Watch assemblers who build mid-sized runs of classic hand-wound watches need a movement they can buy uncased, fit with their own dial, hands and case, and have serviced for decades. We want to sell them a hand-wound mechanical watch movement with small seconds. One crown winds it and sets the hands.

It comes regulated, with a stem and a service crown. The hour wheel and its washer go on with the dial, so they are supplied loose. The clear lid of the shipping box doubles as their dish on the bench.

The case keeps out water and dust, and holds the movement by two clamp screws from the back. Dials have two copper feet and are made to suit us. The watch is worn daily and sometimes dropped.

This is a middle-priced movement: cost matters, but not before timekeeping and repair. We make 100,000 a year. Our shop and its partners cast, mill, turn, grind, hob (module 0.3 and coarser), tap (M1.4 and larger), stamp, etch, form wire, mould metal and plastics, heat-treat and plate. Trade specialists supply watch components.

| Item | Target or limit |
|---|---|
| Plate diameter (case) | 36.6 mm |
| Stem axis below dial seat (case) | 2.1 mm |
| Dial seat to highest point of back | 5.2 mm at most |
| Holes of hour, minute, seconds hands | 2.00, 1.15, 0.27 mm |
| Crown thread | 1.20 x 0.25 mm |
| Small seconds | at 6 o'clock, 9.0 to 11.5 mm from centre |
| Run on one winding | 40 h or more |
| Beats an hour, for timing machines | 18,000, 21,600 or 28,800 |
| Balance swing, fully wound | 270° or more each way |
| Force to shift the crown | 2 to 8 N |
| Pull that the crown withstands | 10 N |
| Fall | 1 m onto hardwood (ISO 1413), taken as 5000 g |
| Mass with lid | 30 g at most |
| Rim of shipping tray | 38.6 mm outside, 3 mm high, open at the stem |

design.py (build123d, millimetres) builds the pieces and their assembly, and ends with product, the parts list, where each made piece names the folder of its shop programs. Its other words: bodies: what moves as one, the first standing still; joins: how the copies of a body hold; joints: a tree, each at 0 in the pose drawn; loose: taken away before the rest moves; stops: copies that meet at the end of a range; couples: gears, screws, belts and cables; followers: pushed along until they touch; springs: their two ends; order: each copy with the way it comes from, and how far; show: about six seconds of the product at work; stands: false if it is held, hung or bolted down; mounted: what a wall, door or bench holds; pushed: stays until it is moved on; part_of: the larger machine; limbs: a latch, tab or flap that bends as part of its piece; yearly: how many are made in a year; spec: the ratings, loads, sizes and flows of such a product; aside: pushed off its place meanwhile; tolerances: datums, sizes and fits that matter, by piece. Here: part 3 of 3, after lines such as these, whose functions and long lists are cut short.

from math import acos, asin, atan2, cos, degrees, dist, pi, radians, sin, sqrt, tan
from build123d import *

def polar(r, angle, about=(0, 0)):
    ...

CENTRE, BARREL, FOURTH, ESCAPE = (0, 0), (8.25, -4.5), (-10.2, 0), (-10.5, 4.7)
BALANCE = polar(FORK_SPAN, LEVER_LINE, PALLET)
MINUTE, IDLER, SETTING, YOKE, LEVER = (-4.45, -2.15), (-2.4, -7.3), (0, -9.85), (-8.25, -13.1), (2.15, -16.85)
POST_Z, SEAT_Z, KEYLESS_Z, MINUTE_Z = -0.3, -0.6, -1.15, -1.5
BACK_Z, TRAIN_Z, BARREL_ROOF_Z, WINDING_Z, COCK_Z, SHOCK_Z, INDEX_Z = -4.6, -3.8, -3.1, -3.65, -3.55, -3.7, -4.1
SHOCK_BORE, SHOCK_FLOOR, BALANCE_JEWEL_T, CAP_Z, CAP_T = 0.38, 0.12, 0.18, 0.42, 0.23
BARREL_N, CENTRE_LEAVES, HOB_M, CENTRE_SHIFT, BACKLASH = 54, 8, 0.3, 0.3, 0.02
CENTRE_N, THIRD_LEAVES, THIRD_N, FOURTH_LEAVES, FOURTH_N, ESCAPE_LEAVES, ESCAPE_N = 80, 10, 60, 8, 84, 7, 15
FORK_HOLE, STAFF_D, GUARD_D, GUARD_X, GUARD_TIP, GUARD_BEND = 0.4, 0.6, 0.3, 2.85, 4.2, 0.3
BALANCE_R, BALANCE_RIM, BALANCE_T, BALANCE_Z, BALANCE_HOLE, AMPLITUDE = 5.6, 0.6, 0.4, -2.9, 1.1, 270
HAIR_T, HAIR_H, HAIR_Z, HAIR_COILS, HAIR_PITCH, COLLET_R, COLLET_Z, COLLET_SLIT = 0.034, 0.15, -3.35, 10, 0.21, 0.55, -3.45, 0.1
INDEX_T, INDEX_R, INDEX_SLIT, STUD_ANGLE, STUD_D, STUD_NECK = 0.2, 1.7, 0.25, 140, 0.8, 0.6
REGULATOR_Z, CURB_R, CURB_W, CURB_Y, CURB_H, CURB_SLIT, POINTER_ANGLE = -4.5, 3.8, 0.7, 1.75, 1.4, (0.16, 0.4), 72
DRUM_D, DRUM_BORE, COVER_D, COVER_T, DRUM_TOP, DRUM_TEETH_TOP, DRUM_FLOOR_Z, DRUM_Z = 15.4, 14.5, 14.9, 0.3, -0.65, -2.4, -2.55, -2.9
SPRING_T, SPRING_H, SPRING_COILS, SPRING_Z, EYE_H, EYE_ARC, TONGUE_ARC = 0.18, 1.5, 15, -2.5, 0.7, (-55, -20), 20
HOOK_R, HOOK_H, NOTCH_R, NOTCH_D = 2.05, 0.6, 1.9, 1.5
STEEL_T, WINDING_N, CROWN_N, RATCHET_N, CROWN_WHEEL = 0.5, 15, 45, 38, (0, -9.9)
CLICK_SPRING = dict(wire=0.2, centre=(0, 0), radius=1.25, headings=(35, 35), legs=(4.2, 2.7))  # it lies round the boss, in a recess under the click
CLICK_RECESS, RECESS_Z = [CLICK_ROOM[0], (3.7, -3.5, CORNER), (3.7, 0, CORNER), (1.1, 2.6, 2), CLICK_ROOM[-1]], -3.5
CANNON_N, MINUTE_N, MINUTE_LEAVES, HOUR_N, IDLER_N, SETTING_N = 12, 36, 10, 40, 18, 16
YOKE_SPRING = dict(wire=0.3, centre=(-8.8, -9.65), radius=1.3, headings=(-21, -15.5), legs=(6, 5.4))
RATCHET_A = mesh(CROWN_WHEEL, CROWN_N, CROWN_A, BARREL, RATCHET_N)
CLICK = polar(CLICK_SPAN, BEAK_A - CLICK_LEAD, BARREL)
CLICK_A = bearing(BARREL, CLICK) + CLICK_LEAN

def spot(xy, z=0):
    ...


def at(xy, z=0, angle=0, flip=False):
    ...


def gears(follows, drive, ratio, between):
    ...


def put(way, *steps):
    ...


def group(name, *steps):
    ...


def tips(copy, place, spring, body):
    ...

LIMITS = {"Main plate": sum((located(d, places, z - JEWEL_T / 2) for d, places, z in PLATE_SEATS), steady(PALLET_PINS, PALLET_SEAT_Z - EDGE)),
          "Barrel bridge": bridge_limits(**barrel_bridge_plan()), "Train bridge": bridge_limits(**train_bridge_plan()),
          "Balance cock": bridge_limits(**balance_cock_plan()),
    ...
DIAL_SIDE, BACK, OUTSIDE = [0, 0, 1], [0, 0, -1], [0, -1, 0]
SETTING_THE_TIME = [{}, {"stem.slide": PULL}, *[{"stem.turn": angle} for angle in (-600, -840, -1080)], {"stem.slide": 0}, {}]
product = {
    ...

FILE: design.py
    "couples": [
        gears("clutch.turn", "stem.turn", 1, "Sliding pinion, Stem"),  # on the square
        # no gear: the yoke lies in the clutch's groove, and both also give when the saw teeth ride over
        gears("clutch.slide", "yoke", radians(YOKE[0]), "Sliding pinion, Yoke"),
        gears("crown wheel", "winding pinion", WINDING_N / CROWN_N, "Crown wheel, Winding pinion"),
        gears("ratchet", "crown wheel", -CROWN_N / RATCHET_N, "Ratchet wheel, Crown wheel"),
        # the escapement sets the pace, so the train is listed from it; the force runs the other way, from the barrel
        gears("fourth", "escape", -ESCAPE_LEAVES / FOURTH_N, "Fourth wheel, Escape pinion"),
        gears("third", "fourth", -FOURTH_LEAVES / THIRD_N, "Third wheel, Fourth pinion"),
        gears("centre", "third", -THIRD_LEAVES / CENTRE_N, "Centre wheel, Third pinion"),
        gears("barrel", "centre", -CENTRE_LEAVES / BARREL_N, "Barrel drum, Centre pinion"),
        # as when setting; in running, the cannon pinion drives these three
        gears("intermediate", "setting wheel", -SETTING_N / IDLER_N, "Intermediate wheel, Setting wheel"),
        gears("minute wheel", "intermediate", -IDLER_N / MINUTE_N, "Minute wheel, Intermediate wheel"),
        gears("cannon", "minute wheel", -MINUTE_N / CANNON_N, "Cannon pinion, Minute wheel")],
    "limbs": [{"name": "jumper arm", "of": "Jumper-1", "box": [[2.4, -8, -1], [13, -3.4, 1]], "at": spot((-3.15, -12), SEAT_Z), "axis": DIAL_SIDE, "range": [0, 4]}],
    "springs": [
        {"copy": "Mainspring-1", "from": ["barrel", spot(polar(DRUM_BORE / 2, RATCHET_A + TONGUE_ARC, BARREL), SPRING_Z + SPRING_H / 2)],
         "to": ["ratchet", spot(polar(NOTCH_R, RATCHET_A + EYE_ARC[1], BARREL), SPRING_Z + SPRING_H / 2)]},
        {"copy": "Hairspring-1", "from": ["stud carrier", spot(polar(CURB_R, STUD_ANGLE, BALANCE), INDEX_Z)],
         "to": ["balance", spot(polar(STAFF_D / 2, STUD_ANGLE, BALANCE), HAIR_Z)]},
        tips("Yoke spring-1", at(CENTRE, KEYLESS_Z), YOKE_SPRING, "yoke"),
        tips("Click spring-1", at(CLICK, RECESS_Z, -CLICK_A, flip=True), CLICK_SPRING, "click")],

    "order": [
        group("lower shock", put(DIAL_SIDE, "Shock setting-1, Balance jewel-1, Cap jewel-1, Shock spring-1")),
        *put(DIAL_SIDE, "Main plate", "Yoke post"),
        *put(BACK, "Centre jewel-1, Train jewel-1, Train jewel-2, Escapement jewel-1, Escapement jewel-2", "@lower shock", "Dial screw-1, Dial screw-2"),
        group("escape", put(DIAL_SIDE, "Escape pinion", "Escape wheel")), group("third", put(DIAL_SIDE, "Third pinion", "Third wheel")),
        group("fourth", put(BACK, "Fourth pinion", "Fourth wheel")), group("centre", put(DIAL_SIDE, "Centre wheel", "Centre pinion")),
        group("barrel", put(DIAL_SIDE, "Barrel drum", "Barrel arbor", "Mainspring", "Barrel cover")),
        group("train bridge", put(DIAL_SIDE, "Train bridge", "Train jewel-3, Train jewel-4, Escapement jewel-3")),
        group("barrel bridge", put(DIAL_SIDE, "Barrel bridge", "Centre jewel-2")),
        *put(BACK, "@escape", "@third", "@fourth", "@barrel", "@centre", "@train bridge", "@barrel bridge",
             "Bridge screw-1, Bridge screw-2, Bridge screw-3, Bridge screw-4, Bridge screw-5",
             "Crown wheel ring", "Crown wheel", "Ratchet wheel", "Click spring", "Click", "Crown wheel screw, Wheel screw-1, Wheel screw-2"),
        group("fork", put(DIAL_SIDE, "Pallet fork", "Pallet arbor", "Guard pin", "Entry stone, Exit stone")),
        group("pallet bridge", put(DIAL_SIDE, "Pallet bridge", "Escapement jewel-4")),
        group("balance", put(BACK, "Balance staff", "Balance wheel", "Hairspring, Stud"), put(DIAL_SIDE, "Double roller"), put(BACK, "Impulse pin")),
        group("upper shock", put(BACK, "Cock setting, Balance jewel-2, Cap jewel-2, Shock spring-2"), put(DIAL_SIDE, "Regulator", "Stud carrier")),
        group("cock", put(BACK, "Balance cock", "@upper shock")),
        *put(BACK, "@fork"), {"put": ["@pallet bridge"], "path": [[0, 0, -0.45], [0, 1.4, 0], [0, 0, -8]]}, *put(BACK, "Short screw-1, Short screw-2"),
        {"put": ["@balance"], "path": [[0, 0, -CAP_Z], [0, 1.2, 0], [0, 0, -8]]},
        {**put(BACK, "@cock")[0], "aside": {"Stud-1": [*polar(1, STUD_ANGLE), 0]}}, *put(BACK, "Bridge screw-6"),  # the stud then snaps into its fork
        group("pinions", put(OUTSIDE, "Sliding pinion", "Winding pinion")),
        *put(DIAL_SIDE, "@pinions"), *put(OUTSIDE, "Stem", "Crown"), *put(DIAL_SIDE, "Setting lever"), *put(BACK, "Setting lever screw"),
        group("minute wheel", put(DIAL_SIDE, "Minute wheel", "Minute pinion")), group("hour wheel", put(DIAL_SIDE, "Hour wheel", "Hour pipe")),
        *put(DIAL_SIDE, "Cannon pinion", "Yoke", "Yoke spring", "Setting wheel", "Intermediate wheel", "@minute wheel", "Jumper", "Short screw-3",
             "Minute hand, Seconds hand", "Box lid", "@hour wheel", "Dial washer")],
    "show": [{"move": {"stem.turn": -360}, "seconds": 1.5},
             *[{"move": {"balance": AMPLITUDE * (-1) ** beat, **crown}, "seconds": 0.65} for beat, crown in enumerate(SETTING_THE_TIME)]],
    "tolerances": {name: {"features": features} for name, features in LIMITS.items()},
    "spec": {"grams": 26, "loads": [{"joint": "ratchet", "newton_metres": 0.02}, {"joint": "stem.slide", "newtons": 10}]},  # mainspring, pull on the crown
}
